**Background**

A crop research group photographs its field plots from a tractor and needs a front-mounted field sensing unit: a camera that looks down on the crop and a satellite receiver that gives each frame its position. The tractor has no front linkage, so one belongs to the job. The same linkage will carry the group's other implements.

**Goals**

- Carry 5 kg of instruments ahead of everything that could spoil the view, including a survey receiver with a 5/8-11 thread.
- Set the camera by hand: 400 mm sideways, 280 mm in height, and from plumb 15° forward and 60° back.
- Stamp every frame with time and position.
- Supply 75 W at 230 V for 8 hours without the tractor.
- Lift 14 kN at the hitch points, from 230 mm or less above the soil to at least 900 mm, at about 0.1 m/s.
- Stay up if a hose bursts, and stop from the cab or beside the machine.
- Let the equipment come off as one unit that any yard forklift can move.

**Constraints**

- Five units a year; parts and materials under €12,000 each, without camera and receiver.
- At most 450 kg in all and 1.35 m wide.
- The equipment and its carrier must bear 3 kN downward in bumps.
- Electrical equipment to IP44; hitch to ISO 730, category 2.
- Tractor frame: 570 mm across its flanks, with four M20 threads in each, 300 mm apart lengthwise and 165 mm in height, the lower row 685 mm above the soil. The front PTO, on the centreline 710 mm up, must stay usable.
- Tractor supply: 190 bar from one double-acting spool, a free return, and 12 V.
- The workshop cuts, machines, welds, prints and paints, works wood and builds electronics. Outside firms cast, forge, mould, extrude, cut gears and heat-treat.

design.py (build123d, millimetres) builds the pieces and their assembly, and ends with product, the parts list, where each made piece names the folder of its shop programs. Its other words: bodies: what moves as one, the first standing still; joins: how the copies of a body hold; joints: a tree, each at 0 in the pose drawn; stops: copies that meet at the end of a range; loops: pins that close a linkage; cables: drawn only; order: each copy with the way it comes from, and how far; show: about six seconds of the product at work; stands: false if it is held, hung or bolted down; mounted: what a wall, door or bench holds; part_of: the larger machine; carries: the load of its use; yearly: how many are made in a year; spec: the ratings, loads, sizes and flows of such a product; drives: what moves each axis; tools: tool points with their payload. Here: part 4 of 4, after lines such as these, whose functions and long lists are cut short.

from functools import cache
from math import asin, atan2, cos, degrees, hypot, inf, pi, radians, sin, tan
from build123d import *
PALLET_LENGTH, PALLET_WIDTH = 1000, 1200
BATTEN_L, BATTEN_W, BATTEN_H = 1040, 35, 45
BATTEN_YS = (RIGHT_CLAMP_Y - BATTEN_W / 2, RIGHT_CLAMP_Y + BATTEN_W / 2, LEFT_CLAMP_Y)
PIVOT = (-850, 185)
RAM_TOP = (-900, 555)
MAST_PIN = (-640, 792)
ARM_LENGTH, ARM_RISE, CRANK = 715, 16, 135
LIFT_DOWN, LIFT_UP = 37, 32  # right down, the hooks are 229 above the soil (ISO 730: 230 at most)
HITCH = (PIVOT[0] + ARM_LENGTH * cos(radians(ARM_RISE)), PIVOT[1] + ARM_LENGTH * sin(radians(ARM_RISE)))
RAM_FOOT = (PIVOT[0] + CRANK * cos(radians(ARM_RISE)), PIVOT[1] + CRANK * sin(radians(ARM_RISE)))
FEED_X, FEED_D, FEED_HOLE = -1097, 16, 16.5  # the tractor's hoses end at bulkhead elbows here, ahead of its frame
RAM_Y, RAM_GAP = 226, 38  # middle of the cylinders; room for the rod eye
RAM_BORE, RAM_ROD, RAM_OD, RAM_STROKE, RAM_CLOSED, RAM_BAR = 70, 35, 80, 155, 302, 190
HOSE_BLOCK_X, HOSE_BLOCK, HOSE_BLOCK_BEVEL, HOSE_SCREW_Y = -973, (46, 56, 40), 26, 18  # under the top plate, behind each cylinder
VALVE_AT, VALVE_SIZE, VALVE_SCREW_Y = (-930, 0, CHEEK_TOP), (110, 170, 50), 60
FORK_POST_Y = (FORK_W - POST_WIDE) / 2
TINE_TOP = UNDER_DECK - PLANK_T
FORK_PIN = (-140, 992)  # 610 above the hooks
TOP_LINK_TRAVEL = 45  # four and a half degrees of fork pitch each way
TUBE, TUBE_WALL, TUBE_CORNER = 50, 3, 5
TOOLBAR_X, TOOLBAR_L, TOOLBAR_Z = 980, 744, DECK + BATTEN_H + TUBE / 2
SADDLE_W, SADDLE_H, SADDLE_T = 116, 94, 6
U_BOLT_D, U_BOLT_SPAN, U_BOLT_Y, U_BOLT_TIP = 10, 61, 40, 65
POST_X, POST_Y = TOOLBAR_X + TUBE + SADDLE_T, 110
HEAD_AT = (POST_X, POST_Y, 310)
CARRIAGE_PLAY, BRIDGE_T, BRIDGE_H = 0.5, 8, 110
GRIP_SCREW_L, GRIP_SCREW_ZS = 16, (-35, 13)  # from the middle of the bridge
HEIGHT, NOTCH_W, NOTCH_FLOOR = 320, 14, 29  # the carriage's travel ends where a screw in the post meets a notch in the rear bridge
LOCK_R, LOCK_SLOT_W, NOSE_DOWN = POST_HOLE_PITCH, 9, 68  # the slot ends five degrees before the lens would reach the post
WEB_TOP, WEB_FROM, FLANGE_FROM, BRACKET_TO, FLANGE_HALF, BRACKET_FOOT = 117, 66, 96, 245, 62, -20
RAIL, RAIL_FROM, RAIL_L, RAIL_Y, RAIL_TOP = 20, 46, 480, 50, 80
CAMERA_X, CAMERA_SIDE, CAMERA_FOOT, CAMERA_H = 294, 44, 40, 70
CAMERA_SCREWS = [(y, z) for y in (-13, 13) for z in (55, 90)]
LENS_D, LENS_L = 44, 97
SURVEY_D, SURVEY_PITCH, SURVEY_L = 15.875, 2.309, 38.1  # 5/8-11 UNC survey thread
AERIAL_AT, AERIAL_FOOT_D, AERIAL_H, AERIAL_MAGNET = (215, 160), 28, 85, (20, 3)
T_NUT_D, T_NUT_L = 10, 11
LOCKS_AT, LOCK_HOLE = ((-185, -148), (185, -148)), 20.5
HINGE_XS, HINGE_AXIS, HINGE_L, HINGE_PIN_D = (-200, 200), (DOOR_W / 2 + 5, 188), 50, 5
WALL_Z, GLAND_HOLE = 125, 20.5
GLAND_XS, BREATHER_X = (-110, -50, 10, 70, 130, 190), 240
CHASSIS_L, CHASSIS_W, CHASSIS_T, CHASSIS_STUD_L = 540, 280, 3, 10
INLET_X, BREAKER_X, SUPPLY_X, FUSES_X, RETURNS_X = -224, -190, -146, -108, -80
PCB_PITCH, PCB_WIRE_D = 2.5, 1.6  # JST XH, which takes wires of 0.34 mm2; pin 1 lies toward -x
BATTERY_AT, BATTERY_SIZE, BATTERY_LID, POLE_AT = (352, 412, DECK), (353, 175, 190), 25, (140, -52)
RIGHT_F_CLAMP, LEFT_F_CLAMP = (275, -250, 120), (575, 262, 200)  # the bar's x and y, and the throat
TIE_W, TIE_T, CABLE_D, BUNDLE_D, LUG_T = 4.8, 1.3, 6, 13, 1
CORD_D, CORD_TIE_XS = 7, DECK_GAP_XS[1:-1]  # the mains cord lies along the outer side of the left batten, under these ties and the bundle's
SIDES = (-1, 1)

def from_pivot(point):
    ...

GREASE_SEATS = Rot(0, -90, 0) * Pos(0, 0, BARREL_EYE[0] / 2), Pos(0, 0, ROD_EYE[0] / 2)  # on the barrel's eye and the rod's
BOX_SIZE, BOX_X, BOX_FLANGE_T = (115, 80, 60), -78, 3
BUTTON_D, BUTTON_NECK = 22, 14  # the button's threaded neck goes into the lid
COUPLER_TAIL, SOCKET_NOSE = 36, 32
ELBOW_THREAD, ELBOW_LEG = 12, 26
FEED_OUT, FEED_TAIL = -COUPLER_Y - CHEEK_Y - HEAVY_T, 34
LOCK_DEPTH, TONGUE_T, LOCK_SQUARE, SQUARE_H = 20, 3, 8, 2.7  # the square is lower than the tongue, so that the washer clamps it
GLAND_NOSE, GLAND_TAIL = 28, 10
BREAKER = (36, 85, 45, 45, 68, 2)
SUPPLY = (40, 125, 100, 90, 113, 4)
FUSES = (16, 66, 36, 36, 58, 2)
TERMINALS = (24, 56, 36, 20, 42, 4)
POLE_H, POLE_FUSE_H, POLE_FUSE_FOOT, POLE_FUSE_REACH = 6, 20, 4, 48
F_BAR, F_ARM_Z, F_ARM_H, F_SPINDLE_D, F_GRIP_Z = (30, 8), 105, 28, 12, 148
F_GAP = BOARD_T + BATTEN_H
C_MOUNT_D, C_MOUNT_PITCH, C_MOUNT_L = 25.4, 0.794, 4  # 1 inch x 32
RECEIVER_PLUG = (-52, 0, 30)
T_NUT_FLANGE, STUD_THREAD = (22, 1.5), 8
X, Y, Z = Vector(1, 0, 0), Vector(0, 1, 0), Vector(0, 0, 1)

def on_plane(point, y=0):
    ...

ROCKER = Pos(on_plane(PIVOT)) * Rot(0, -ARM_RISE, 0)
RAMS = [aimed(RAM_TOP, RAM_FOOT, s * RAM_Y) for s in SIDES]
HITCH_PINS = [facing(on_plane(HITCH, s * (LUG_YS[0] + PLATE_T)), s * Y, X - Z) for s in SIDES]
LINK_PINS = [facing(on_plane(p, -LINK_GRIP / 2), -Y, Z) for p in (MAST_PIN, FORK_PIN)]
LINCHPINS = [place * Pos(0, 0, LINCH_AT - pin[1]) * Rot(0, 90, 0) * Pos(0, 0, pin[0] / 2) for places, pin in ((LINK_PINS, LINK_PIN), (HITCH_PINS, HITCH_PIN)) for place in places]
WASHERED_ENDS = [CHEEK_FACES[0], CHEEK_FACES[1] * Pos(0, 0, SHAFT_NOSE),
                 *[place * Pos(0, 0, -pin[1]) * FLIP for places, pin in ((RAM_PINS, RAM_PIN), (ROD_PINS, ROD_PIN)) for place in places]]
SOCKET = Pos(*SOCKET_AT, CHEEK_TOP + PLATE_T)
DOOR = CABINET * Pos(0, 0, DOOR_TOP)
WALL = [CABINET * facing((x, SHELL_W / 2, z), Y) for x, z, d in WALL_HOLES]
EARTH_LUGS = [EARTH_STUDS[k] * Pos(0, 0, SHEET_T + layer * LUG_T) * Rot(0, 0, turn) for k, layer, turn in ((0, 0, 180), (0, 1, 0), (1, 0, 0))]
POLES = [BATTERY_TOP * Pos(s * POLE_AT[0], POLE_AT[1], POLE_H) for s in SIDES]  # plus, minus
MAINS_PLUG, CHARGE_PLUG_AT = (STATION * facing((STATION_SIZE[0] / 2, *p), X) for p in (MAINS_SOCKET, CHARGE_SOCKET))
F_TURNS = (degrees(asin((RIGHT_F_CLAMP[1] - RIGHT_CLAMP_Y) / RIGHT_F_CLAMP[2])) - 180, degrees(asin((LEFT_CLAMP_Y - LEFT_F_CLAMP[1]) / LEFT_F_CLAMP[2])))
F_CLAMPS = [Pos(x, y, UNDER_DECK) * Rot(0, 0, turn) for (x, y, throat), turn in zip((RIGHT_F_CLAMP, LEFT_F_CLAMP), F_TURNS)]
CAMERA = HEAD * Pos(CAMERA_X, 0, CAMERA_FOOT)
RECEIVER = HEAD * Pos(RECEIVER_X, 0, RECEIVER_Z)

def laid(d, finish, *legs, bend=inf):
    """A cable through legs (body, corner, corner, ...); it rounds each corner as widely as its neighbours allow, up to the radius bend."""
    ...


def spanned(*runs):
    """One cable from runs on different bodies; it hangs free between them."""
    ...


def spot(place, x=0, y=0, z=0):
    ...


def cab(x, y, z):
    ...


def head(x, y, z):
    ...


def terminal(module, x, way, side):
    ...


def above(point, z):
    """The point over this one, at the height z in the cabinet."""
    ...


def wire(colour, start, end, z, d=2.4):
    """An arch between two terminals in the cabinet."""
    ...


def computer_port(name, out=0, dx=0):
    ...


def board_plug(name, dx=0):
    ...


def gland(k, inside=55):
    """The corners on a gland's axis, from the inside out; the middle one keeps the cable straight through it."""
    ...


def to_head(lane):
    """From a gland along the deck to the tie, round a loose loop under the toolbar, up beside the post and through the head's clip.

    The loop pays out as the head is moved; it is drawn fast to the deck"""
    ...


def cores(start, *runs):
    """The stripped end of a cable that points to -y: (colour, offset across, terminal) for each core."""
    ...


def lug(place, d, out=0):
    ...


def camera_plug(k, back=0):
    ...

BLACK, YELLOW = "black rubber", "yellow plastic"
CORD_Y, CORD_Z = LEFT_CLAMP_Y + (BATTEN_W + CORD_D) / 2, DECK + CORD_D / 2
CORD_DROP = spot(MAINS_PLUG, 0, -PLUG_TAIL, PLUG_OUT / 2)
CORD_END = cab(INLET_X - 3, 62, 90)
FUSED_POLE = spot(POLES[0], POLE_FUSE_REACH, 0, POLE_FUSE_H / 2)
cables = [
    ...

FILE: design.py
    laid(5, "red rubber", ("fork", FUSED_POLE, FUSED_POLE + 50 * X, (390, 300, 345), (640, 290, 355), (720, 190, 385), (790, 135, 380), (915, 135, 380), (928, 125, 275),
                           spot(CHARGE_PLUG_AT, -4, 0, 43), spot(CHARGE_PLUG_AT, -4, 0, 12))),
    laid(5, BLACK, ("fork", lug(POLES[1], 8), lug(POLES[1], 8, 70), (820, 220, 305), (928, 175, 285), spot(CHARGE_PLUG_AT, 4, 0, 43), spot(CHARGE_PLUG_AT, 4, 0, 12))),
    laid(CORD_D, BLACK, ("fork", CORD_DROP, *[(CORD_DROP.X, y, z) for y, z in ((CORD_DROP.Y, CORD_Z), (170, CORD_Z), (230, 192), (CORD_Y + 14, 192), (CORD_Y, CORD_Z))],
                         *[(spot(WALL[0]).X, CORD_Y, z) for z in (CORD_Z, spot(WALL[0]).Z)], *reversed(gland(0, 82)[:2]), CORD_END + 53 * Y, CORD_END), bend=40),
    *cores(CORD_END, *[(colour, 2.4 * (k - 1), terminal(TERMINALS, INLET_X, k, 1)) for k, colour in enumerate(("brown", "blue", "green"))]),
    wire("brown", terminal(TERMINALS, INLET_X, 0, -1), terminal(BREAKER, BREAKER_X, 1, -1), 110),
    wire("blue", terminal(TERMINALS, INLET_X, 1, -1), terminal(BREAKER, BREAKER_X, 0, -1), 90),
    wire("brown", terminal(BREAKER, BREAKER_X, 1, 1), terminal(SUPPLY, SUPPLY_X, 1, 1), 155),
    wire("blue", terminal(BREAKER, BREAKER_X, 0, 1), terminal(SUPPLY, SUPPLY_X, 0, 1), 142),
    wire("green", terminal(TERMINALS, INLET_X, 3, -1), terminal(SUPPLY, SUPPLY_X, 2, 1), 165),
    laid(2.4, "green plastic", ("fork", terminal(TERMINALS, INLET_X, 3, 1), above(terminal(TERMINALS, INLET_X, 3, 1), 72), lug(EARTH_LUGS[0], 6, 35), lug(EARTH_LUGS[0], 6))),
    laid(2.4, "green plastic", ("fork", lug(EARTH_LUGS[1], 6), lug(EARTH_LUGS[1], 6, 55), cab(-80, 105, 105), cab(-80, 105, 165)), ("door", lug(EARTH_LUGS[2], 6, 45), lug(EARTH_LUGS[2], 6))),
    wire("red", terminal(SUPPLY, SUPPLY_X, 3, -1), terminal(FUSES, FUSES_X, 0, -1), 145),
    wire("black", terminal(SUPPLY, SUPPLY_X, 2, -1), terminal(TERMINALS, RETURNS_X, 0, -1), 158),
    *[laid(2.4, colour + " plastic", ("fork", start, above(start, z), above(computer_port("power", out, dx), z), computer_port("power", out, dx), computer_port("power", 0, dx)))
      for colour, start, z, out, dx in (("red", terminal(FUSES, FUSES_X, 1, 1), 112, 32, 2.5), ("black", terminal(TERMINALS, RETURNS_X, 1, 1), 104, 22, -2.5))],
    wire("red", terminal(FUSES, FUSES_X, 0, 1), board_plug("supply", -PCB_PITCH / 2), 120, PCB_WIRE_D),
    wire("black", terminal(TERMINALS, RETURNS_X, 0, 1), board_plug("supply", PCB_PITCH / 2), 128, PCB_WIRE_D),
    laid(4, "grey plastic", ("fork", board_plug("serial"), above(board_plug("serial"), 95), above(computer_port("serial", 20), 95), computer_port("serial", 20), computer_port("serial"))),
    spanned(laid(CABLE_D, BLACK, ("fork", computer_port("aerial"), computer_port("aerial", 55), cab(GLAND_XS[1], 60, 75), cab(GLAND_XS[1], 90, WALL_Z), *gland(1)[1:],
                                  (245, 312, 275), (120, 305, 275))),
            laid(CABLE_D, BLACK, ("door", *[spot(DOOR, *at) for at in ((-272, 200, 8), (-255, 165, 4), (-142, 159, 4), (15, 90, 4), (35, 185, 36), (125, 190, 4))],
                                  *[spot(DOOR, AERIAL_AT[0] - AERIAL_FOOT_D / 2 - out, AERIAL_AT[1], 4) for out in (30, 0)]))),
    spanned(laid(CABLE_D, YELLOW, ("fork", computer_port("cab"), computer_port("cab", 25), cab(60, 20, 150), cab(GLAND_XS[2], 80, WALL_Z), *gland(2)[1:], (390, 312, 300), (540, 315, 305),
                                   (480, 330, 465), (260, 330, 575), (40, 330, 695), (10, 330, 1032), (-110, 310, 1032), (-120, 285, 950))),
            laid(CABLE_D, YELLOW, ("top link", (-290, 95, 737), (-400, 75, 742), (-470, 125, 827))),
            laid(CABLE_D, YELLOW, ("headstock", spot(SOCKET, z=SOCKET_NOSE + 60), spot(SOCKET, z=SOCKET_NOSE)))),
    laid(CABLE_D, BLACK, ("fork", board_plug("camera"), above(board_plug("camera"), WALL_Z)), *to_head(0), ("head", camera_plug(0, 45), camera_plug(0))),
    laid(CABLE_D, BLACK, ("fork", board_plug("receiver"), above(board_plug("receiver"), WALL_Z)), *to_head(1),
         ("head", head(245, -15, 165), spot(RECEIVER, *RECEIVER_PLUG) - 40 * X, spot(RECEIVER, *RECEIVER_PLUG))),
    laid(CABLE_D, BLACK, ("fork", computer_port("camera"), computer_port("camera", 35), cab(GLAND_XS[5], 60, WALL_Z)), *to_head(2), ("head", camera_plug(1, 45), camera_plug(1))),
]


# The product

def copies(name, *numbers):
    """Names of copies: the first n for one number, else from the first number to the second."""
    first, last = numbers if len(numbers) == 2 else (1, *numbers)
    return [f"{name}-{k}" for k in range(first, last + 1)]


def made(name, material, finish, **more):
    return {name: {"folder": name.lower().replace(" ", "_"), "material": material, "finish": finish, **more}}


def family(material, finish, *names):
    return {key: value for name in names for key, value in made(name, material, finish).items()}


def unit(bought, *parts):
    """A bought unit: (name, finish, material, grams) for each of its parts, with a list of threads behind where it has any."""
    return {p[0]: {"bought": bought, "finish": p[1], "material": p[2], "grams": p[3], **({"threads": p[4]} if p[4:] else {})} for p in parts}


def thread(male, d, pitch, start, end):
    return {"male": male, "d": d, "pitch": pitch, "from": list(start), "to": list(end)}


def tapped(d, pitch, places, top, depth):
    return [thread(False, d, pitch, (*at, top), (*at, top - depth)) for at in places]


def screw_clamp(name, throat):
    return unit(f"screw clamp 800 x {throat}, 5 kN", (name + " bar", "#a5a5a2 paint", "steel", 1850 + 3 * throat),
                (name + " arm", "#2b2f36 paint", "cast iron", 4 * throat, tapped(F_SPINDLE_D, 2, [(throat, 0)], F_ARM_Z + F_ARM_H, F_ARM_H - 4)),
                (name + " screw", "zinc steel", "steel", 110, [thread(True, F_SPINDLE_D, 2, (0, 0, F_GRIP_Z - F_GAP), (0, 0, 14))]), (name + " handle", "#f2d11e plastic", "PP", 70))


def joined(how, *groups):
    """Joins each copy of the later groups to the first group's one copy, or to its copy of the same rank."""
    first = groups[0]
    return [[name, first if isinstance(first, str) else first[k % len(first)], how] for group in groups[1:] for k, name in enumerate([group] if isinstance(group, str) else group)]


def put(names, way=None, travel=60, **more):
    return {"put": [names] if isinstance(names, str) else names, **({"from": list(way), "travel": travel} if way else {}), **more}


def each(names, ways, travel):
    return [put(name, way, travel) for name, way in zip(names, ways)]


def group(name, *steps):
    return {"group": name, "steps": list(steps)}


S355, S235, STAINLESS, ALU = "structural steel S355", "mild steel S235", "stainless steel 304", "aluminium 5052-H32"
LINKAGE_PAINT, FORK_PAINT, CABINET_PAINT = "#23262b paint", "#c8404a paint", "#ccd6e2 paint"
OUTWARD = (-Y, Y)

pieces = {
    **family(S355, LINKAGE_PAINT, "Cheek", "Top plate", "Front plate", "Ram lug", "Mast ear", "Parking jaw", "Jaw plate", "Coupler plate", "Coupler foot", "Pin keeper",
             "Lift arm", "Crank plate", "Hub", "Cross tube"),
    **family(S355, FORK_PAINT, "Fork post", "Top rail", "Middle post", "Sill", "Heel bar", "Stiffener", "Tine", "Hitch lug", "Fork ear", "Lashing eye"),
    **made("Fork keeper", S355, FORK_PAINT, folder="pin_keeper"),
    **family("alloy steel 42CrMo4", "zinc steel", "Pivot shaft", "Ram pin", "Rod pin", "Link pin", "Hitch pin"),
    **family(S235, "zinc steel", "End washer", "Shaft keeper"),
    **family("phosphor bronze", "bronze", "Pivot bush", "Pitch bush"),
    **made("PTO guard", "steel DC01", "#e0b422 paint"),
    **family("spruce", "spruce", "Runner", "Block", "Stringer", "Deck board", "Drilled board"),
    **family("pine", "pine", "Plank", "Grooved plank", "Batten"),
    **family("plywood", "plywood", "Chock", "Tine pad"),
    **family("steel DC01", CABINET_PAINT, "Cabinet shell", "Cabinet end", "Door"),
    **made("Door gasket", "foam", "black foam"),
    **made("Cabinet pad", "rubber EPDM", "black rubber"),
    **made("Trigger board", "FR4", "green plastic"),
    **family(ALU, "aluminium", "Chassis plate", "Camera mount", "Roof"),
    **family(STAINLESS, "stainless steel", "Toolbar", "End plate", "Toolbar lug", "Post", "Saddle", "Carriage side", "Front bridge", "Head bracket", "Spacer"),
    **made("Rear bridge", STAINLESS, "stainless steel", threads=tapped(8, 1.25, [(0, z) for z in GRIP_SCREW_ZS], BRIDGE_T, BRIDGE_T)),
    **made("Rail", "aluminium 6063-T6", "black anodised"),
    **made("Rain cover", "PP", "#e6eaf2 plastic", flexible=True),
    **made("Apron", "PET", "clear", flexible=True),
    **made("Receiver adapter", "ASA", "#2fb4e6 plastic"),

    # Screws with neither a spring washer nor a lock nut are set in threadlocker
    **{name: {"bought": size} for size, names in {
        "ISO4017 M8x12": ("Guard screw",), "ISO4017 M8x16": ("Plus screw", "Minus screw", "Grip screw", "Lock screw"), "ISO4017 M8x20": ("Keeper screw",),
        "ISO4017 M8x25": ("Valve screw", "Foot bolt"), "ISO4017 M10x16": ("Pitch screw",), "ISO4017 M10x25": ("Side screw",), "ISO4017 M10x60": ("Stop bolt",), "ISO4017 M12x25": ("End screw",), "ISO4017 M12x30": ("Jaw screw",),
        "ISO4762 M3x10": ("Board screw", "Camera screw"), "ISO4762 M4x8": ("Mounting screw",), "ISO4762 M5x6": ("Apron screw",),
        "ISO4762 M5x8": ("Flange screw",), "ISO4762 M5x10": ("Chassis screw", "Tongue screw"), "ISO4762 M5x12": ("Clip screw", "Mount screw"), "ISO4762 M5x75": ("Roof screw",),
        "ROD M5x40": ("Tip stud",), "ISO4032 M5": ("Tip nut",), "ISO4032 M6": ("Earth nut",), "ISO4035 M8": ("Grip nut",), "ISO7040 M5": ("Clip nut",), "ISO7040 M10": ("U-bolt nut",),
        "ISO7089 M5": ("Apron washer",), "ISO7089 M10": ("U-bolt washer",), "ISO7089 M20": ("Chassis washer",), "ISO4035 M10": ("Stop nut",), "ISO4762 M6x8": ("Top stop",),
        "WOOD 5x45": ("Toolbar screw", "Plank screw"), "MAGNET 20x3": ("Aerial magnet",),
        "CLINCH M4": ("Chassis nut",), "CLINCH M5": ("Mount nut",), "STANDOFF M3x12": ("Board standoff",), "STUD M6x15": ("Earth stud",),
    }.items() for name in names},
    **unit("spring washer DIN 7980 M5", ("Small spring washer", "zinc steel", "spring steel", 0.4)),
    **unit("spring washer DIN 127 M6", ("Earth washer", "zinc steel", "spring steel", 0.8)),
    **unit("spring washer DIN 127 M8", ("Spring washer", "zinc steel", "spring steel", 1.6)),
    **unit("spring washer DIN 7980 M10", ("Side washer", "zinc steel", "spring steel", 2.3)),
    **unit("spring washer DIN 7980 M10, A2", ("Stop washer", "stainless steel", STAINLESS, 2.3)),
    **unit("spring washer DIN 127 M12", ("End spring washer", "zinc steel", "spring steel", 3.8)),
    **unit("spring washer DIN 127 M16", ("Receiver washer", "zinc steel", "spring steel", 9)),
    **unit("large washer ISO 7093 M8, A2", ("Lock washer", "stainless steel", STAINLESS, 6)),
    **unit("tapped weld stud ISO 13918 IT, M5 in 7.1 x 10", ("Chassis stud", "steel", S235, 2, tapped(5, 0.8, [(0, 0)], CHASSIS_STUD_L, STUD_THREAD))),
    **unit("ring terminal M6 for 1.5 mm2", ("Earth lug", "tin", "copper", 1.5)),
    **unit("ring terminal M8 for 6 mm2", ("Pole lug", "tin", "copper", 4)),
    **unit("releasable cable tie 7.6 x 750, 530 N", ("Station tie", "#3f6a55 plastic", "PA6", 9)),
    **unit("cable tie 4.8 x 250", ("Batten tie", "black plastic", "PA6", 1.5)),
    **unit("cable tie 4.8 x 200, weatherproof", ("Cord tie", "black plastic", "PA6", 1.3)),
    "Chassis bolt": {"bought": "ISO4017 M20x50", "hosted": True},  # 8.8 at 410 N m, on faces that are left bare
    **unit("ring nail 2.5 x 70", ("Long nail", "zinc steel", "steel", 2.8)),
    **unit("ring nail 2.5 x 45", ("Runner nail", "zinc steel", "steel", 1.9)),
    **unit("ring nail 2.5 x 32", ("Short nail", "zinc steel", "steel", 1.4)),
    **unit("ring nail 2.5 x 28", ("Chock nail", "zinc steel", "steel", 1.2)),
    **unit("ring nail 2.5 x 25", ("Pad nail", "zinc steel", "steel", 1.1)),
    **unit("drawbar pin 25.4 x 105 with bent handle", ("Tow pin", "zinc steel", "steel", 520)),
    **unit("tommy bar 10 x 160, knurled at one end", ("Pin handle", "zinc steel", "steel", 98)),
    **unit("linchpin 11 x 45 for a 12 hole, with spring clip ring 42", ("Linchpin", "zinc steel", "steel", 52), ("Linchpin ring", "zinc steel", "spring steel", 9)),
    **unit("four-prong T-nut M8 x 11", ("T-nut", "zinc steel", "steel", 7, tapped(8, 1.25, [(0, 0)], T_NUT_L, T_NUT_L + T_NUT_FLANGE[1]))),
    **unit("bonded sealing washer 8.5 x 16, A2 with EPDM", ("Foot washer", "stainless steel", STAINLESS, 1.5)),
    **unit("large washer ISO 7093 M5", ("Tongue washer", "zinc steel", "steel", 1.4)),
    **unit("grease nipple DIN 71412 A M6", ("Grease nipple", "zinc steel", "steel", 4, [thread(True, 6, 1, (0, 0, 0), (0, 0, -6))])),
    **unit("square U-bolt M10 for 50 tube, A2", ("U-bolt", "stainless steel", STAINLESS, 150,
                                                [thread(True, 10, 1.5, (TUBE / 2, 0, s * U_BOLT_SPAN / 2), (U_BOLT_TIP, 0, s * U_BOLT_SPAN / 2)) for s in SIDES])),
    **unit("slot nut M5 for slot 6", ("Slot nut", "zinc steel", "steel", 3, tapped(5, 0.8, [(0, 0)], -0.6, 4.8))),
    **unit("hexagon bolt 5/8-11 UNC x 1 1/2, A2", ("Receiver bolt", "stainless steel", STAINLESS, 85, [thread(True, SURVEY_D, SURVEY_PITCH, (0, 0, 0), (0, 0, -SURVEY_L))])),
    **unit("bulkhead locknut M22 x 1.5", ("Bulkhead nut", "zinc steel", "steel", 25, tapped(22, 1.5, [(0, 0)], 8, 8))),
    **unit("bulkhead locknut M16 x 1.5", ("Feed nut", "zinc steel", "steel", 11, tapped(FEED_D, 1.5, [(0, 0)], 6, 6))),
    **unit("gland locknut M20 x 1.5", ("Gland nut", "grey plastic", "PA6", 2, tapped(20, 1.5, [(0, 0)], 6, 6))),
    **unit("cable gland M20 x 1.5, IP68, for 6 to 12 mm", ("Gland", "grey plastic", "PA6", 11, [thread(True, 20, 1.5, (0, 0, 0), (0, 0, -GLAND_TAIL))])),
    **unit("flat seal 20 x 24 x 1.2", ("Flat seal", "black rubber", "rubber NBR", 0.2)),
    **unit("membrane vent plug M20 x 1.5", ("Breather", "grey plastic", "PA6", 7, [thread(True, 20, 1.5, (0, 0, 0), (0, 0, -GLAND_TAIL))])),
    **unit("ribbed tube plug 50 x 50", ("Post plug", "#d8dce0 plastic", "LDPE", 8)),
    **unit("P-clip 13 with rubber liner", ("Cable clip", "black rubber", "steel", 8)),

    **unit("double-acting hydraulic cylinder 70/35 x 155, 250 bar, with hardened eye bushes and overcentre valve 230 bar, pilot ratio 8",
           ("Ram barrel", LINKAGE_PAINT, "steel", 5050, [thread(False, 6, 1, spot(GREASE_SEATS[0]), spot(GREASE_SEATS[0], z=-7))]),
           ("Ram rod", "chrome", "steel", 2750, [thread(False, 6, 1, spot(GREASE_SEATS[1]), spot(GREASE_SEATS[1], z=-9))]),
           ("Barrel bush", "steel", "bearing steel 100Cr6", 74), ("Rod bush", "steel", "bearing steel 100Cr6", 90)),
    **unit("weld-on lower link quick hook, category 2, with sprung latch and ball 56 x 45",
           ("Hitch hook", LINKAGE_PAINT, "steel", 4950), ("Hook latch", "zinc steel", "steel", 400), ("Hitch ball", "zinc steel", "steel", 430)),
    **unit("top link, category 2, self-locking turnbuckle M27 x 3", ("Top link sleeve", LINKAGE_PAINT, "steel", 3600), ("Top link spindle", "zinc steel", "steel", 1850)),
    **unit("solenoid lock and diverter valve 12 V 18 W, 250 bar: two coils with quenching diodes, inlets closed and cylinder ports to tank when dead, hand override, "
           "6.5 l/min flow regulator, port reliefs 40 and 230 bar to tank, pressure switch 10 bar",
           ("Lock valve", "aluminium", "aluminium", 4400, tapped(8, 1.25, [(0, s * VALVE_SCREW_Y) for s in SIDES], 0, 16))),
    **unit("two-line junction block for 10 mm pipe, with 45 degree hose ports, 315 bar", ("Hose block", "zinc steel", "steel", 690, tapped(8, 1.25, [(0, s * HOSE_SCREW_Y) for s in SIDES], 0, 16))),
    **unit("stop box, IP66, with 12 V supply inlet, latching stop button, self-holding relay 8 A and a cab panel (stop, reset, selector)",
           ("Stop box", "yellow plastic", "PC", 380, tapped(BUTTON_D, 1, [(BOX_X, 0)], BOX_SIZE[2], BUTTON_NECK + 2)),
           ("Stop button", "red plastic", "PA6", 45, [thread(True, BUTTON_D, 1, (0, 0, 0), (0, 0, -BUTTON_NECK))])),
    **unit("hydraulic quick coupler ISO 7241 A 1/2 inch, bulkhead", ("Coupler", "zinc steel", "steel", 330, [thread(True, 22, 1.5, (0, 0, 0), (0, 0, -COUPLER_TAIL))])),
    **unit("swivel elbow M22 x 1.5 for 10 mm pipe, 315 bar", ("Coupler elbow", "zinc steel", "steel", 115, tapped(22, 1.5, [(0, 0)], ELBOW_THREAD + 1, ELBOW_THREAD + 1))),
    **unit("bulkhead elbow ISO 8434-1 10L, M16 x 1.5, 315 bar", ("Feed elbow", "zinc steel", "steel", 150, [thread(True, FEED_D, 1.5, (0, 0, 0), (0, 0, -FEED_TAIL))])),
    **unit("RJ45 bulkhead socket, IP67", ("Network socket", "black plastic", "PA6", 25, [thread(True, 22, 1.5, (0, 0, 0), (0, 0, -24))])),
    **unit("weld-on torque hinge 50 mm, 4 N m, with stop", ("Hinge leaf", CABINET_PAINT, S235, 85), ("Hinge wing", CABINET_PAINT, S235, 20), ("Hinge pin", "brass", "brass", 8)),
    **unit("quarter-turn lock with double-bit insert and detent, IP65", ("Lock housing", "#9aa6b8 plastic", "PA6-GF30", 9, [thread(True, 20, 1.5, (0, 0, 0), (0, 0, -16))]),
           ("Lock insert", "zinc steel", "zinc", 20, tapped(5, 0.8, [(0, 0)], 11 - LOCK_DEPTH - SQUARE_H, 11))),
    **unit("cranked tongue 42 for a quarter-turn lock", ("Lock tongue", "zinc steel", "steel", 23)),
    **unit("lock nut M20 x 1.5", ("Lock nut", "zinc steel", "steel", 12, tapped(20, 1.5, [(0, 0)], 6, 6))),
    **unit("top-hat rail EN 60715 35 x 7.5 x 240", ("DIN rail", "zinc steel", "steel", 85)),
    **unit("clip-on terminal block, live, neutral and two bridged earth ways, 500 V 24 A", ("Inlet block", "grey plastic", "PA6 V0", 40)),
    **unit("clip-on terminal block, 4 bridged ways, 500 V 24 A", ("Return block", "grey plastic", "PA6 V0", 40)),
    **unit("clip-on circuit breaker with RCD, 2 poles, 230 V 6 A 30 mA", ("Breaker", "white plastic", "PA6 V0", 200)),
    **unit("clip-on power supply 230 V to 12 V 10 A 120 W", ("Power supply", "aluminium", "aluminium", 600)),
    **unit("clip-on fuse block, one feed and 2 ways, with fuses 2 A and 5 A", ("Fuse block", "black plastic", "PA6 V0", 40)),
    **unit("fanless computer 12 V 35 W with two network ports and an LTE modem", ("Computer", "#17181b paint", "aluminium", 1900)),
    **unit("LTE aerial with a foot for a 20 mm magnet", ("Aerial", "black plastic", "ABS", 33)),
    **unit("portable power station, 1 kWh lithium with protection and thermistor, 230 V 1200 W, neutral bonded", ("Power station", "#2c2e35 plastic", "PC-ABS V0", 13100),
           ("Station case", "#a9a9b0 paint", "aluminium", 1000), ("Station handle", "#cddc39 plastic", "PC-ABS", 150)),
    **unit("angled RCD plug CEE 7/7, 250 V 16 A 30 mA, IP44", ("Mains plug", "black plastic", "PC", 140)),
    **unit("keyed two-pole DC plug 45 A", ("Charge plug", "red plastic", "PC", 12)),
    **unit("LiFePO4 battery 12.8 V 100 Ah with protection and thermistor, case L5", ("Battery", "white plastic", "ABS", 10600),
           ("Battery lid", "#8d95aa plastic", "ABS", 600, tapped(8, 1.25, [(s * POLE_AT[0], POLE_AT[1]) for s in SIDES], POLE_H, 16))),
    **unit("insulated battery terminal fuse holder with fuse, 58 V 30 A", ("Pole fuse", "red plastic", "PA6 V0", 45)),
    **unit("ratchet lashing strap 35 mm, 1000 daN", ("Strap", "#ff8030 fabric", "fabric", 170), ("Ratchet", "zinc steel", "steel", 190)),

    **unit("cam buckle lashing strap 25 mm, 250 daN", ("Pallet strap", "black fabric", "fabric", 20), ("Strap buckle", "zinc steel", "zinc", 55)),
    **unit("cam buckle lashing strap 25 mm x 1 m, 250 daN", ("Battery strap", "black fabric", "fabric", 40), ("Battery buckle", "zinc steel", "zinc", 55)),
    **screw_clamp("F-clamp", RIGHT_F_CLAMP[2]),
    **screw_clamp("Deep clamp", LEFT_F_CLAMP[2]),
    **unit("one-hand clamp 300 x 82, 1.35 kN", ("Quick clamp bar", "blackened steel", "steel", 400), ("Quick clamp foot", "#2543a8 plastic", "PA6-GF30", 80),
           ("Quick clamp grip", "#2543a8 plastic", "PA6-GF30", 260), ("Quick clamp trigger", "black plastic", "PA6-GF30", 35), ("Quick clamp pad", "black plastic", "PP", 6)),
    **unit("GigE camera 12 V 4 W, C-mount, IP67", ("Camera", "#8b8e96 paint", "aluminium", 220, [
        thread(False, C_MOUNT_D, C_MOUNT_PITCH, (0, 0, 0), (0, 0, 8)),
        *[thread(False, 3, 0.5, (-CAMERA_SIDE / 2, y, z - CAMERA_FOOT), (7 - CAMERA_SIDE / 2, y, z - CAMERA_FOOT)) for y, z in CAMERA_SCREWS]])),
    **unit("C-mount lens 16 mm f/1.4", ("Lens", "#17181b paint", "aluminium", 210, [thread(True, C_MOUNT_D, C_MOUNT_PITCH, (0, 0, 0), (0, 0, C_MOUNT_L))]),
           ("Lens ring", "aluminium", "aluminium", 11), ("Lens glass", "clear", "glass", 6)),
    **unit("RTK GNSS receiver 12 V 6 W, IP67", ("Receiver", "#464c5a plastic", "PC", 760, [thread(False, SURVEY_D, SURVEY_PITCH, (0, 0, 0), (0, 0, 18))]),
           ("Radome", "#dfe8f8 plastic", "PC", 190)),
}

QUICK_CLAMPS = [[f"Quick clamp {part}-{k}" for part in ("bar", "foot", "grip", "trigger")] + copies("Quick clamp pad", 2 * k - 1, 2 * k) for k in (1, 2)]
SCREW_CLAMPS = [[f"{kind} {part}-1" for part in ("bar", "arm", "screw", "handle")] for kind in ("F-clamp", "Deep clamp")]
POWER_STATION = ["Power station-1", "Station case-1", *copies("Station handle", 2)]
MODULES = ["Inlet block-1", "Return block-1", "Breaker-1", "Power supply-1", "Fuse block-1"]
CYLINDERS = [[f"Ram barrel-{k}", f"Barrel bush-{k}", f"Barrel bush-{k + 2}", f"Ram rod-{k}", f"Rod bush-{k}"] for k in (1, 2)]
PLANKS = ["Plank-1", "Grooved plank-1"]
LOCKED_PINS = [*copies("Link pin", 2), *copies("Hitch pin", 2)]
LENS = ["Lens-1", "Lens ring-1", "Lens glass-1"]


def of(**counts):
    return [name for piece, n in counts.items() for name in copies(piece.replace("__", "-").replace("_", " "), n)]


bodies = {
    "headstock": ["Cheek-1"],
    "links": of(Lift_arm=2, Crank_plate=2, Hub=2, Cross_tube=1, Hitch_hook=2, Hook_latch=2, Hitch_ball=2, Pivot_bush=2, Grease_nipple=2, Rod_pin=2) + copies("Pin keeper", 3, 4)
             + [name for piece in ("End washer", "End spring washer", "End screw") for name in copies(piece, 5, 6)],
    **{name: parts for k, side in enumerate(("right", "left")) for name, parts in (
        (side + " barrel", [*CYLINDERS[k][:3], f"Grease nipple-{k + 3}"]), (side + " rod", [*CYLINDERS[k][3:], f"Grease nipple-{k + 5}"]))},
    "top link": ["Top link sleeve-1"], "top link spindle": ["Top link spindle-1"],
    "fork": [*of(Fork_post=2, Top_rail=1, Middle_post=1, Sill=1, Heel_bar=1, Stiffener=4, Tine=2, Hitch_lug=4, Fork_ear=2, Hitch_pin=2, Pin_handle=2, Fork_keeper=3, Lashing_eye=1,
                 Runner=3, Block=9, Stringer=3, Deck_board=5, Drilled_board=2, Long_nail=18, Short_nail=24, Runner_nail=18, Batten=3,
                 Plank=1, Grooved_plank=1, Plank_screw=10, Tine_pad=4, Pad_nail=8, Cord_tie=4, Pallet_strap=1, Strap_buckle=1, Chock=2, Chock_nail=8, Station_tie=2, Toolbar_lug=2, Toolbar_screw=2,
                 Cabinet_shell=1, Cabinet_end=2, Cabinet_pad=4, Foot_bolt=4, Foot_washer=4, T__nut=4, Chassis_stud=6, Chassis_plate=1, Chassis_screw=6,
                 Chassis_nut=6, Board_standoff=4, Trigger_board=1, Board_screw=4, Computer=1, DIN_rail=1, Mounting_screw=6, Gland=6, Breather=1, Gland_nut=7,
                 Flat_seal=7, Earth_stud=1, Earth_lug=2, Earth_washer=1, Earth_nut=1, Hinge_leaf=2, Hinge_pin=2, Mains_plug=1, Charge_plug=1, Battery=1, Battery_lid=1,
                 Pole_fuse=1, Pole_lug=1, Batten_tie=1, Plus_screw=1, Minus_screw=1, Strap=1, Ratchet=1, Battery_strap=1, Battery_buckle=1, Toolbar=1, End_plate=2),
             "Link pin-2", *copies("Spring washer", 7, 8), *copies("Linchpin", 2, 4), *copies("Linchpin ring", 2, 4), *MODULES, *POWER_STATION, *sum(QUICK_CLAMPS + SCREW_CLAMPS, [])],
    "door": [*of(Door=1, Door_gasket=1, Hinge_wing=2, Lock_housing=2, Lock_nut=2, Aerial=1, Aerial_magnet=1), *copies("Flat seal", 8, 9), "Earth stud-2", "Earth lug-3", "Earth washer-2", "Earth nut-2"],
    **{name: [f"{part}-{k}" for part in ("Lock insert", "Lock tongue", "Tongue washer", "Tongue screw")] for k, name in ((1, "rear lock"), (2, "front lock"))},
    "post": [*of(Post=1, Post_plug=1, Saddle=1, Stop_bolt=1, Stop_washer=1, Stop_nut=1, Top_stop=1), *copies("U-bolt", 2), *copies("U-bolt washer", 4), *copies("U-bolt nut", 4)],
    "carriage": of(Carriage_side=2, Front_bridge=1, Rear_bridge=1, Grip_screw=2, Grip_nut=2, Pitch_bush=2, Pitch_screw=2, Lock_washer=2, Lock_screw=2)
                + copies("Spring washer", 9, 10),
    "head": [*of(Head_bracket=1, Rail=2, Slot_nut=16, Flange_screw=6, Tip_stud=4, Tip_nut=4, Apron=1, Apron_washer=2, Apron_screw=2, Camera_mount=1, Mount_nut=4, Mount_screw=4,
                 Cable_clip=1, Clip_screw=1, Clip_nut=1, Camera=1, Camera_screw=4, Spacer=4, Rain_cover=1, Roof=1, Small_spring_washer=8, Roof_screw=4,
                 Receiver_adapter=1, Receiver_washer=1, Receiver_bolt=1, Receiver=1, Radome=1), *LENS],
}

# Steel weldments are MAG welded, the stainless ones and the cabinet TIG welded
joins = [
    *joined("weld", "Top plate-1", copies("Cheek", 2), copies("Mast ear", 2), copies("Ram lug", 2), "Front plate-1"),  # a5 fillets, on both sides of each ram lug
    *joined("weld", "Front plate-1", copies("Cheek", 2), copies("Ram lug", 2)),
    *joined("weld", "Jaw plate-1", copies("Parking jaw", 2)),
    *joined("weld", "Coupler foot-1", "Coupler plate-1"),
    *joined("weld", [*copies("Cheek", 2), *copies("Lift arm", 2), "Mast ear-1"], copies("Pin keeper", 5)),
    *joined("weld", ["Fork ear-1", *copies("Hitch lug", 2)], copies("Fork keeper", 3)),
    *joined("weld", copies("Hub", 2), copies("Lift arm", 2), copies("Crank plate", 2)),
    *joined("weld", "Cross tube-1", copies("Crank plate", 2)),
    *joined("weld", copies("Lift arm", 2), copies("Hitch hook", 2)),  # in a jig that holds the balls' span to 2
    *joined("press", copies("Hub", 2), copies("Pivot bush", 2)),
    *joined("press", copies("Ram barrel", 2), copies("Barrel bush", 4)),
    *joined("press", copies("Ram rod", 2), copies("Rod bush", 2)),
    *joined("press", copies("Hitch pin", 2), copies("Pin handle", 2)),
    *joined("linked", LOCKED_PINS, copies("Linchpin", 4)),  # the ring closes round the pin's end
    *joined("rests", "Parking jaw-2", "Tow pin-1"),
    *joined("weld", copies("Fork post", 2), copies("Tine", 2), copies("Hitch lug", 2), ["Stiffener-1", "Stiffener-4"]),
    *joined("weld", ["Stiffener-1", "Stiffener-4"], copies("Hitch lug", 3, 4)),
    *[join for rail in ("Top rail-1", "Sill-1") for join in joined("weld", rail, copies("Fork post", 2), "Middle post-1")],
    *joined("weld", "Middle post-1", copies("Stiffener", 2, 3), copies("Fork ear", 2)),
    *joined("weld", "Top rail-1", copies("Fork ear", 2)),
    *joined("weld", "Heel bar-1", "Sill-1", copies("Fork post", 2)),
    *joined("weld", "Sill-1", "Lashing eye-1"),
    *joined("rests", copies("Tine", 2), PLANKS),
    *joined("tie", "Pallet strap-1", "Block-2", "Lashing eye-1"),
    *joined("press", ["Drilled board-1"] * 2 + ["Drilled board-2"] * 2, copies("T-nut", 4)),
    *joined("weld", "Cabinet shell-1", copies("Cabinet end", 2), copies("Hinge leaf", 2), copies("Chassis stud", 6)),
    *joined("glue", "Cabinet shell-1", copies("Cabinet pad", 4)),
    *joined("press", "Cabinet shell-1", "Earth stud-1"),
    *joined("weld", "Door-1", copies("Hinge wing", 2)),
    *joined("press", "Door-1", "Earth stud-2"),
    *joined("glue", "Door-1", "Door gasket-1"),
    *joined("magnet", "Door-1", "Aerial magnet-1"),
    *joined("glue", "Aerial-1", "Aerial magnet-1"),
    *joined("press", "Chassis plate-1", copies("Chassis nut", 6), copies("Board standoff", 4)),
    *joined("snap", "DIN rail-1", MODULES),
    *joined("rests", "Power station-1", copies("Deck board", 3, 4)),
    *joined("press", "Power station-1", "Mains plug-1", "Charge plug-1"),  # plugged in by hand, and held by the sockets' sprung contacts
    *joined("tie", "Strap-1", "Battery lid-1", "Grooved plank-1", "Top rail-1"),  # drawn tight by its ratchet
    *joined("tie", "Battery strap-1", "Battery lid-1", "Grooved plank-1"),
    *joined("tie", copies("Station tie", 2), copies("Station handle", 2), copies("Chock", 2)),
    *joined("tie", "Batten-3", "Batten tie-1", copies("Cord tie", 4)),
    # Each one-hand clamp squeezes toolbar, batten and deck board between its two pads
    *joined("clamp", "Deck board-5", ["Quick clamp pad-1", "Quick clamp pad-3"]),
    *joined("clamp", "Toolbar-1", ["Quick clamp pad-2", "Quick clamp pad-4"]),
    *joined("weld", "Toolbar-1", copies("End plate", 2), copies("Toolbar lug", 2)),
    *joined("weld", "Post-1", "Saddle-1"),
    *joined("press", "Post-1", "Post plug-1"),
    *[join for bridge in ("Front bridge-1", "Rear bridge-1") for join in joined("weld", bridge, copies("Carriage side", 2))],
    *joined("press", "Camera mount-1", copies("Mount nut", 4)),
]

RAM_WAY = (on_plane(RAM_FOOT) - on_plane(RAM_TOP)).normalized()
LINK_WAY = (on_plane(FORK_PIN) - on_plane(MAST_PIN)).normalized()
TRAVERSE = (BATTEN_YS[1] + BATTEN_W / 2 + SADDLE_W / 2 - POST_Y, BATTEN_YS[2] - BATTEN_W / 2 - SADDLE_W / 2 - POST_Y)
NOSE_UP = degrees(atan2(WEB_FROM, WEB_TOP) - asin(TUBE / 2 / hypot(WEB_FROM, WEB_TOP)))
RAM_PULL = 2 * RAM_BAR / 10 * pi / 4 * (RAM_BORE ** 2 - RAM_ROD ** 2)  # both cylinders, on their ring faces


def lift_torque(lift):
    """In N m, with the links turned up by this angle."""
    crank = Vector(CRANK, 0).rotate(Axis.Z, ARM_RISE + lift)
    return round(RAM_PULL * crank.cross((Vector(from_pivot(RAM_TOP)) - crank).normalized()).Z / 1000, -2)


LIFT_TORQUES = [lift_torque(lift) for lift in range(-LIFT_DOWN, LIFT_UP + 1)]


def joint(name, kind, on, moves, at, axis, **more):
    return {"name": name, "type": kind, "on": on, "moves": moves, "at": list(at), "axis": list(axis), **more}


joints = [
    joint("lift", "hinge", "headstock", "links", on_plane(PIVOT), -Y, range=[-LIFT_DOWN, LIFT_UP]),
    joint("hitch", "hinge", "links", "fork", on_plane(HITCH), Y),
    *[j for s, side in zip(SIDES, ("right", "left")) for j in (
        joint(side + " cylinder swing", "hinge", "headstock", side + " barrel", on_plane(RAM_TOP, s * RAM_Y), Y),
        joint(side + " cylinder stroke", "slide", side + " barrel", side + " rod", on_plane(RAM_FOOT, s * RAM_Y), RAM_WAY))],
    joint("top link swing", "hinge", "headstock", "top link", on_plane(MAST_PIN), Y),
    # The sleeve is turned by its tommy bar on a left and a right thread; only the change of length is a joint
    joint("fork pitch", "slide", "top link", "top link spindle", on_plane(FORK_PIN), LINK_WAY, range=[-TOP_LINK_TRAVEL, TOP_LINK_TRAVEL], holds_by=["Top link sleeve-1", "Top link spindle-1"]),
    joint("traverse", "slide", "fork", "post", (TOOLBAR_X, POST_Y, TOOLBAR_Z), Y, range=list(TRAVERSE), holds_by=["Saddle-1", "Toolbar-1"]),
    joint("head height", "slide", "post", "carriage", HEAD_AT, Z, range=[0, HEIGHT], holds_by=["Grip screw-1", "Post-1"]),
    joint("head pitch", "hinge", "carriage", "head", HEAD_AT, Y, range=[-NOSE_UP, NOSE_DOWN], holds_by=["Lock washer-1", "Head bracket-1"]),
    joint("door", "hinge", "fork", "door", cab(0, *HINGE_AXIS), -X, range=[0, 90], holds_by=["Hinge leaf-1", "Hinge wing-1"], after={"rear lock": 90, "front lock": 90}),
    *[joint(name, "hinge", "door", name, spot(DOOR, *at), Z, range=[0, 90], holds_by=[f"Lock housing-{k}", f"Lock insert-{k}"])
      for k, name, at in zip((1, 2), ("rear lock", "front lock"), LOCKS_AT)],
]


def along(place, axis=Z):
    """The direction of a place's own axis."""
    return spot(place, *axis) - spot(place)


def pinned(pin, k, place):
    """A pin goes in, its linchpin after it, and the linchpin's ring springs over the pin's end."""
    linchpin = LINCHPINS[k - 1]
    return [put(pin, along(place), 130), put(f"Linchpin-{k}", along(linchpin), 60), put(f"Linchpin ring-{k}", along(linchpin, X), 30)]


def washered(k):
    return [put(f"{piece}-{k}", along(WASHERED_ENDS[k - 1]), 30) for piece in ("End washer", "End spring washer", "End screw")]


order = [
    put("Top plate-1"),
    put(copies("Mast ear", 2), Z), put(copies("Ram lug", 2), -Z), put("Front plate-1", X), *each(copies("Cheek", 2), OUTWARD, 60),
    *each([*copies("Pin keeper", 2), "Pin keeper-5"], (*OUTWARD, -Y), 20),
    *[step for first, way in zip((1, 5), OUTWARD) for step in (put(copies("Chassis washer", first, first + 3), way, 20), put(copies("Chassis bolt", first, first + 3), way, 60))],
    group("jaws", put("Jaw plate-1"), put(copies("Parking jaw", 2), X, 30)), put("@jaws", X, 30), put(copies("End spring washer", 7, 8), X, 100), put(copies("Jaw screw", 2), X, 100),
    group("coupler bracket", put("Coupler foot-1"), put("Coupler plate-1", -Y, 30)), put("@coupler bracket", -Y, 30), put(["Stop box-1", "Stop button-1"], Y, 40),
    *[step for first, way in zip((1, 3), OUTWARD) for step in (put(copies("Side washer", first, first + 1), way, 20), put(copies("Side screw", first, first + 1), way, 30))],
    put("PTO guard-1", X), put(copies("Spring washer", 4), X, 100), put(copies("Guard screw", 4), X, 100),
    put(copies("Coupler", 4), X, 45), put(copies("Bulkhead nut", 4), -X, 32), put(copies("Coupler elbow", 2), -X, 20),
    *each(copies("Feed elbow", 3), (-Y, -Y, Y), 40), *each(copies("Feed nut", 3), (Y, Y, -Y), 25), put("Network socket-1", Z, 30), put("Bulkhead nut-5", -Z, 20), put("Tow pin-1", Z, 120),
    *[step for k, place in enumerate(RAMS) for step in (
        group(f"cylinder {k + 1}", put(CYLINDERS[k]), *[put(f"Grease nipple-{k + n}", along(place * seat), 20) for n, seat in zip((3, 5), GREASE_SEATS)]),
        put(f"@cylinder {k + 1}", -Z, 480))],
    *each(copies("Ram pin", 2), OUTWARD, 160), *washered(3), *washered(4),
    put("Lock valve-1", -Z), put(copies("Spring washer", 5, 6), Z), put(copies("Valve screw", 2), Z),
    put(copies("Hose block", 2), -X, 70), put(copies("Spring washer", 11, 14), Z), put(copies("Valve screw", 3, 6), Z),
    group("rocker", put("Cross tube-1"), *each(copies("Crank plate", 2), OUTWARD, 30), *each(copies("Hub", 2), OUTWARD, 40), *each(copies("Lift arm", 2), OUTWARD, 60),
          *[put([f"{part}-{k}" for part in ("Hitch hook", "Hook latch", "Hitch ball")], along(ROCKER, X), 30) for k in (1, 2)], *each(copies("Pin keeper", 3, 4), OUTWARD, 20),
          *each(copies("Pivot bush", 2), OUTWARD, 80), put(copies("Grease nipple", 2), along(ROCKER, -X), 40)),
    put("@rocker", -Z, 350), put("Pivot shaft-1", -Y, 620), put("Shaft keeper-1", Y, 20), put(copies("Spring washer", 15, 16), Y, 20), put(copies("Keeper screw", 2), Y, 30),
    *washered(1), *washered(2), *each(copies("Rod pin", 2), OUTWARD, 95), *washered(5), *washered(6),
    group("fork", put("Sill-1"), put("Middle post-1", Z), *each(copies("Fork post", 2), OUTWARD, 60), put("Top rail-1", Z), put(copies("Tine", 2), -Z),
          put(copies("Stiffener", 4), X, 80), put("Heel bar-1", X), put(copies("Hitch lug", 4), -X, 100), put(copies("Fork ear", 2), -X, 100), put("Lashing eye-1", -Z, 20),
          *each(copies("Fork keeper", 3), (-Y, *OUTWARD), 20)),
    put("@fork", X, 200),
    *[step for k, place in zip((1, 2), HITCH_PINS) for step in (
        group(f"hitch pin {k}", put(f"Hitch pin-{k}"), put(f"Pin handle-{k}", along(place, X), 60)), *pinned(f"@hitch pin {k}", k + 2, place))],
    put(["Top link sleeve-1", "Top link spindle-1"], Z, 150), *pinned("Link pin-1", 1, LINK_PINS[0]), *pinned("Link pin-2", 2, LINK_PINS[1]),
    group("pallet", put("Stringer-2"), put("Drilled board-2", Z), put(["Stringer-1", "Stringer-3"], -Z), put([*copies("Deck board", 5), "Drilled board-1"], Z), put(copies("T-nut", 4), -Z, 20),
          put(copies("Short nail", 24), Z), put(PLANKS, -Z), put(copies("Plank screw", 10), Z), put(copies("Block", 9), -Z), put(copies("Long nail", 18), Z, 80),
          *[step for k in (1, 2) for step in (
              group(f"runner {k}", put(f"Runner-{k}"), put(copies("Tine pad", 2 * k - 1, 2 * k), Z, 20), put(copies("Pad nail", 4 * k - 3, 4 * k), Z, 30)), put(f"@runner {k}", -Z))],
          put("Runner-3", -Z), put(copies("Runner nail", 18), -Z)),
    put("@pallet", X, 1250), put("Pallet strap-1", in_place="tied"), put("Strap buckle-1", Y, 20),
    put("Batten-1", Z), put("Batten-2", Z),
    # The clamps' jaws are swung in under the deck; all clamps go on slack and are tightened last, but are drawn shut
    *[put(clamp, Z, 120, turn={"at": list(spot(place)), "axis": list(Z), "angle": goal - turn}) for clamp, place, turn, goal in zip(SCREW_CLAMPS, F_CLAMPS, F_TURNS, (-270, -90))],
    put("Batten-3", X, BATTEN_L), put(copies("Chock", 2), Z, 30), put(copies("Chock nail", 8), Z, 40),
    group("chassis", put("Chassis plate-1"), put([*copies("Chassis nut", 6), *copies("Board standoff", 4)], -Z, 20), put(["DIN rail-1", "Computer-1", "Trigger board-1"], Z),
          put([*copies("Mounting screw", 6), *copies("Board screw", 4)], Z, 30), put(MODULES, Z, 30)),
    group("shell", put("Cabinet shell-1"), *each(copies("Cabinet end", 2), (-X, X), 40), put(copies("Hinge leaf", 2), Y, 30),
          put(copies("Chassis stud", 6), Z, 20), put("Earth stud-1", Y, 20), put("@chassis", Z, 220), put(copies("Chassis screw", 6), Z, 30),
          put("Earth lug-1", -Y, 20), put("Earth lug-2", -Y, 20), put("Earth washer-1", -Y, 20), put("Earth nut-1", -Y, 20), put(copies("Flat seal", 7), Y, 10),
          put([*copies("Gland", 6), "Breather-1"], Y, 50), put(copies("Gland nut", 7), -Y, 50), put(copies("Cabinet pad", 4), -Z, 20)),
    put("@shell", Z, 260), put(copies("Foot washer", 4), Z, 20), put(copies("Foot bolt", 4), Z, 40),
    group("door", put("Door-1"), put(copies("Hinge wing", 2), Y, 20), put("Earth stud-2", Z, 20), put("Earth lug-3", -Z, 20), put("Earth washer-2", -Z, 20), put("Earth nut-2", -Z, 20),
          put("Door gasket-1", -Z, 30), put(copies("Flat seal", 8, 9), Z, 10), *[put([f"Lock housing-{k}", f"Lock insert-{k}"], Z, 40) for k in (1, 2)], put(copies("Lock nut", 2), -Z, 30),
          put(copies("Lock tongue", 2), -Z, 20), put(copies("Tongue washer", 2), -Z, 20), put(copies("Tongue screw", 2), -Z, 20)),
    # The door is hung with its locks open, and they are turned shut afterwards; they are drawn shut
    put("@door", Z, 40), *each(copies("Hinge pin", 2), (-X, X), 60), group("aerial", put("Aerial-1"), put("Aerial magnet-1", -Z, 10)), put("@aerial", Z, 20),
    put(POWER_STATION, Z, 260), put(copies("Station tie", 2), in_place="tied"),
    put(["Battery-1", "Battery lid-1"], Z, 220), put(["Pole fuse-1", "Pole lug-1"], Z, 30), put(copies("Spring washer", 7, 8), Z, 30), put(["Plus screw-1", "Minus screw-1"], Z, 40),
    put("Battery strap-1", in_place="tied"), put("Battery buckle-1", Z, 20),
    put("Strap-1", in_place="tied"), put("Ratchet-1", path=[[28, 0, 0], [0, 0, 80]]),
    group("toolbar", put("Toolbar-1"), *each(copies("End plate", 2), OUTWARD, 30), put(copies("Toolbar lug", 2), -X, 20),
          group("post", put("Post-1"), put("Saddle-1", -X, 30), put("Stop washer-1", -Y, 20), put("Stop bolt-1", -Y, 70), put("Stop nut-1", Y, 20)),
          put("@post", X, 60), put(copies("U-bolt", 2), -X, 100), put(copies("U-bolt washer", 4), X, 40), put(copies("U-bolt nut", 4), X, 40)),
    put("@toolbar", Z, 250), put(copies("Toolbar screw", 2), Z, 60), *[put(clamp, X, 120) for clamp in QUICK_CLAMPS],
    group("carriage", put("Front bridge-1"), *each(copies("Carriage side", 2), OUTWARD, 30), put("Rear bridge-1", -X, 30)),
    put("@carriage", Z, 460), *[step for k in (1, 2) for step in (group(f"grip {k}", put(f"Grip screw-{k}"), put(f"Grip nut-{k}", X, 20)), put(f"@grip {k}", -X, 20))],
    put("Top stop-1", -X, 20), put("Post plug-1", Z, 30),
    group("head", put("Head bracket-1"),
          group("camera", put("Camera mount-1"), put(copies("Mount nut", 4), -Z, 10), put("Camera-1", X, 30), put(copies("Camera screw", 4), -X, 15)),
          put("@camera", X, 60), put([*copies("Small spring washer", 4), "Cable clip-1"], Z, 20), put([*copies("Mount screw", 4), "Clip screw-1"], Z, 20), put("Clip nut-1", -Z, 20),
          *[step for k, nuts in ((1, (11, 1, 2, 3, 15, 16, 7, 9, 13)), (2, (12, 4, 5, 6, 8, 10, 14))) for step in (
              group(f"rail {k}", put(f"Rail-{k}"), *[put(f"Slot nut-{n}", X, RAIL_L) for n in nuts],
                    *([put("Apron-1", Y, 20), put(copies("Apron washer", 2), Y, 20), put(copies("Apron screw", 2), Y, 20)] if k == 1 else [])),
              put(f"@rail {k}", OUTWARD[k - 1], 60))],
          put([*copies("Flange screw", 6), *copies("Tip stud", 4), *copies("Spacer", 4)], Z, 45), put(copies("Tip nut", 4), Z, 45), put("Rain cover-1", Z, 80), put("Roof-1", Z, 30),
          put(copies("Small spring washer", 5, 8), Z, 20), put(copies("Roof screw", 4), Z, 80), put("Receiver adapter-1", Z, 30), put(["Receiver-1", "Radome-1"], Z, 60),
          put("Receiver washer-1", -Z, 20), put("Receiver bolt-1", -Z, 45), put(LENS, -Z, 30)),
    put("@head", X, 120),
    *[step for k, way in zip((1, 2), OUTWARD) for step in (put([f"Pitch bush-{k}", f"Lock washer-{k}"], way, 20), put(f"Spring washer-{8 + k}", way, 20),
                                                           put([f"Pitch screw-{k}", f"Lock screw-{k}"], way, 25))],
    put(["Mains plug-1", "Charge plug-1"], X, 22), put(["Batten tie-1", *copies("Cord tie", 4)], in_place="tied"),
]

product = {
    "name": "Tractor-mounted field sensing unit",
    "yearly": 5,  # a research workshop's rig
    "part_of": "tractor",
    "stands": False,
    "mounted": copies("Cheek", 2),
    "pieces": pieces,
    "bodies": bodies,
    "joins": joins,
    "joints": joints,
    "loops": [
        *[{"between": [side + " rod", "links"], "at": list(on_plane(RAM_FOOT, s * RAM_Y)), "axis": list(Y)} for s, side in zip(SIDES, ("right", "left"))],
        {"between": ["top link spindle", "fork"], "at": list(on_plane(FORK_PIN)), "axis": list(Y)},
    ],
    "stops": [
        {"joint": "traverse", "at": TRAVERSE[0], "between": ["Saddle-1", "Batten-2"]},
        {"joint": "traverse", "at": TRAVERSE[1], "between": ["Saddle-1", "Batten-3"]},
        {"joint": "head height", "at": 0, "between": ["Carriage side-1", "Stop bolt-1"]},
        {"joint": "head height", "at": HEIGHT, "between": ["Rear bridge-1", "Top stop-1"]},
        {"joint": "head pitch", "at": -NOSE_UP, "between": ["Head bracket-1", "Post-1"]},
        {"joint": "head pitch", "at": NOSE_DOWN, "between": ["Head bracket-1", "Lock screw-1"]},
        {"joint": "door", "at": 90, "between": ["Hinge wing-1", "Hinge leaf-1"]},
    ],
    # Both cylinders work in parallel and the rating is theirs together; the brakes are their overcentre valves
    "drives": [{"joint": "lift", "by": ["Ram barrel-1", "Ram rod-1"], "rated": min(LIFT_TORQUES), "peak": max(LIFT_TORQUES), "speed": 8, "brake": True}],
    "tools": [{"on": "Camera mount-1", "at": list(spot(CAMERA, z=-LENS_L)), "payload_kg": 5}],
    "cables": cables,
    "order": order,
    "carries": [{"on": ["Head bracket-1"], "newtons": 50}],
    "spec": {
        "grams": 399000,
        "volts": 230, "watts": 75, "run_hours": 8,
        "ip": 44,  # of cabinet, plug, cables, camera and receiver; the power station and the bare lens stand in the open, so the rig works in dry weather only
        "mates": [["Receiver-1", "5/8-11"]],
        "loads": [{"on": "Tine-1", "newtons": 1500, "way": list(-Z), "at": [PALLET_LENGTH / 2, -FORK_POST_Y, TINE_TOP]},  # the loaded pallet at 3 g
                  {"on": "Tine-2", "newtons": 1500, "way": list(-Z), "at": [PALLET_LENGTH / 2, FORK_POST_Y, TINE_TOP]}],
    },
    "show": [
        {"move": {"lift": 28, "fork pitch": 0}, "seconds": 1.5},
        {"move": {"traverse": -250, "head height": 220}, "seconds": 1},
        {"move": {"head pitch": 30, "fork pitch": 30}, "seconds": 0.8},
        {"move": {"head pitch": 0, "fork pitch": 0}, "seconds": 0.7},
        {"move": {"lift": -12, "fork pitch": 0}, "seconds": 1.7},
        {"move": {"lift": 0, "traverse": 0, "head height": 0}, "seconds": 0.8},
    ],
}
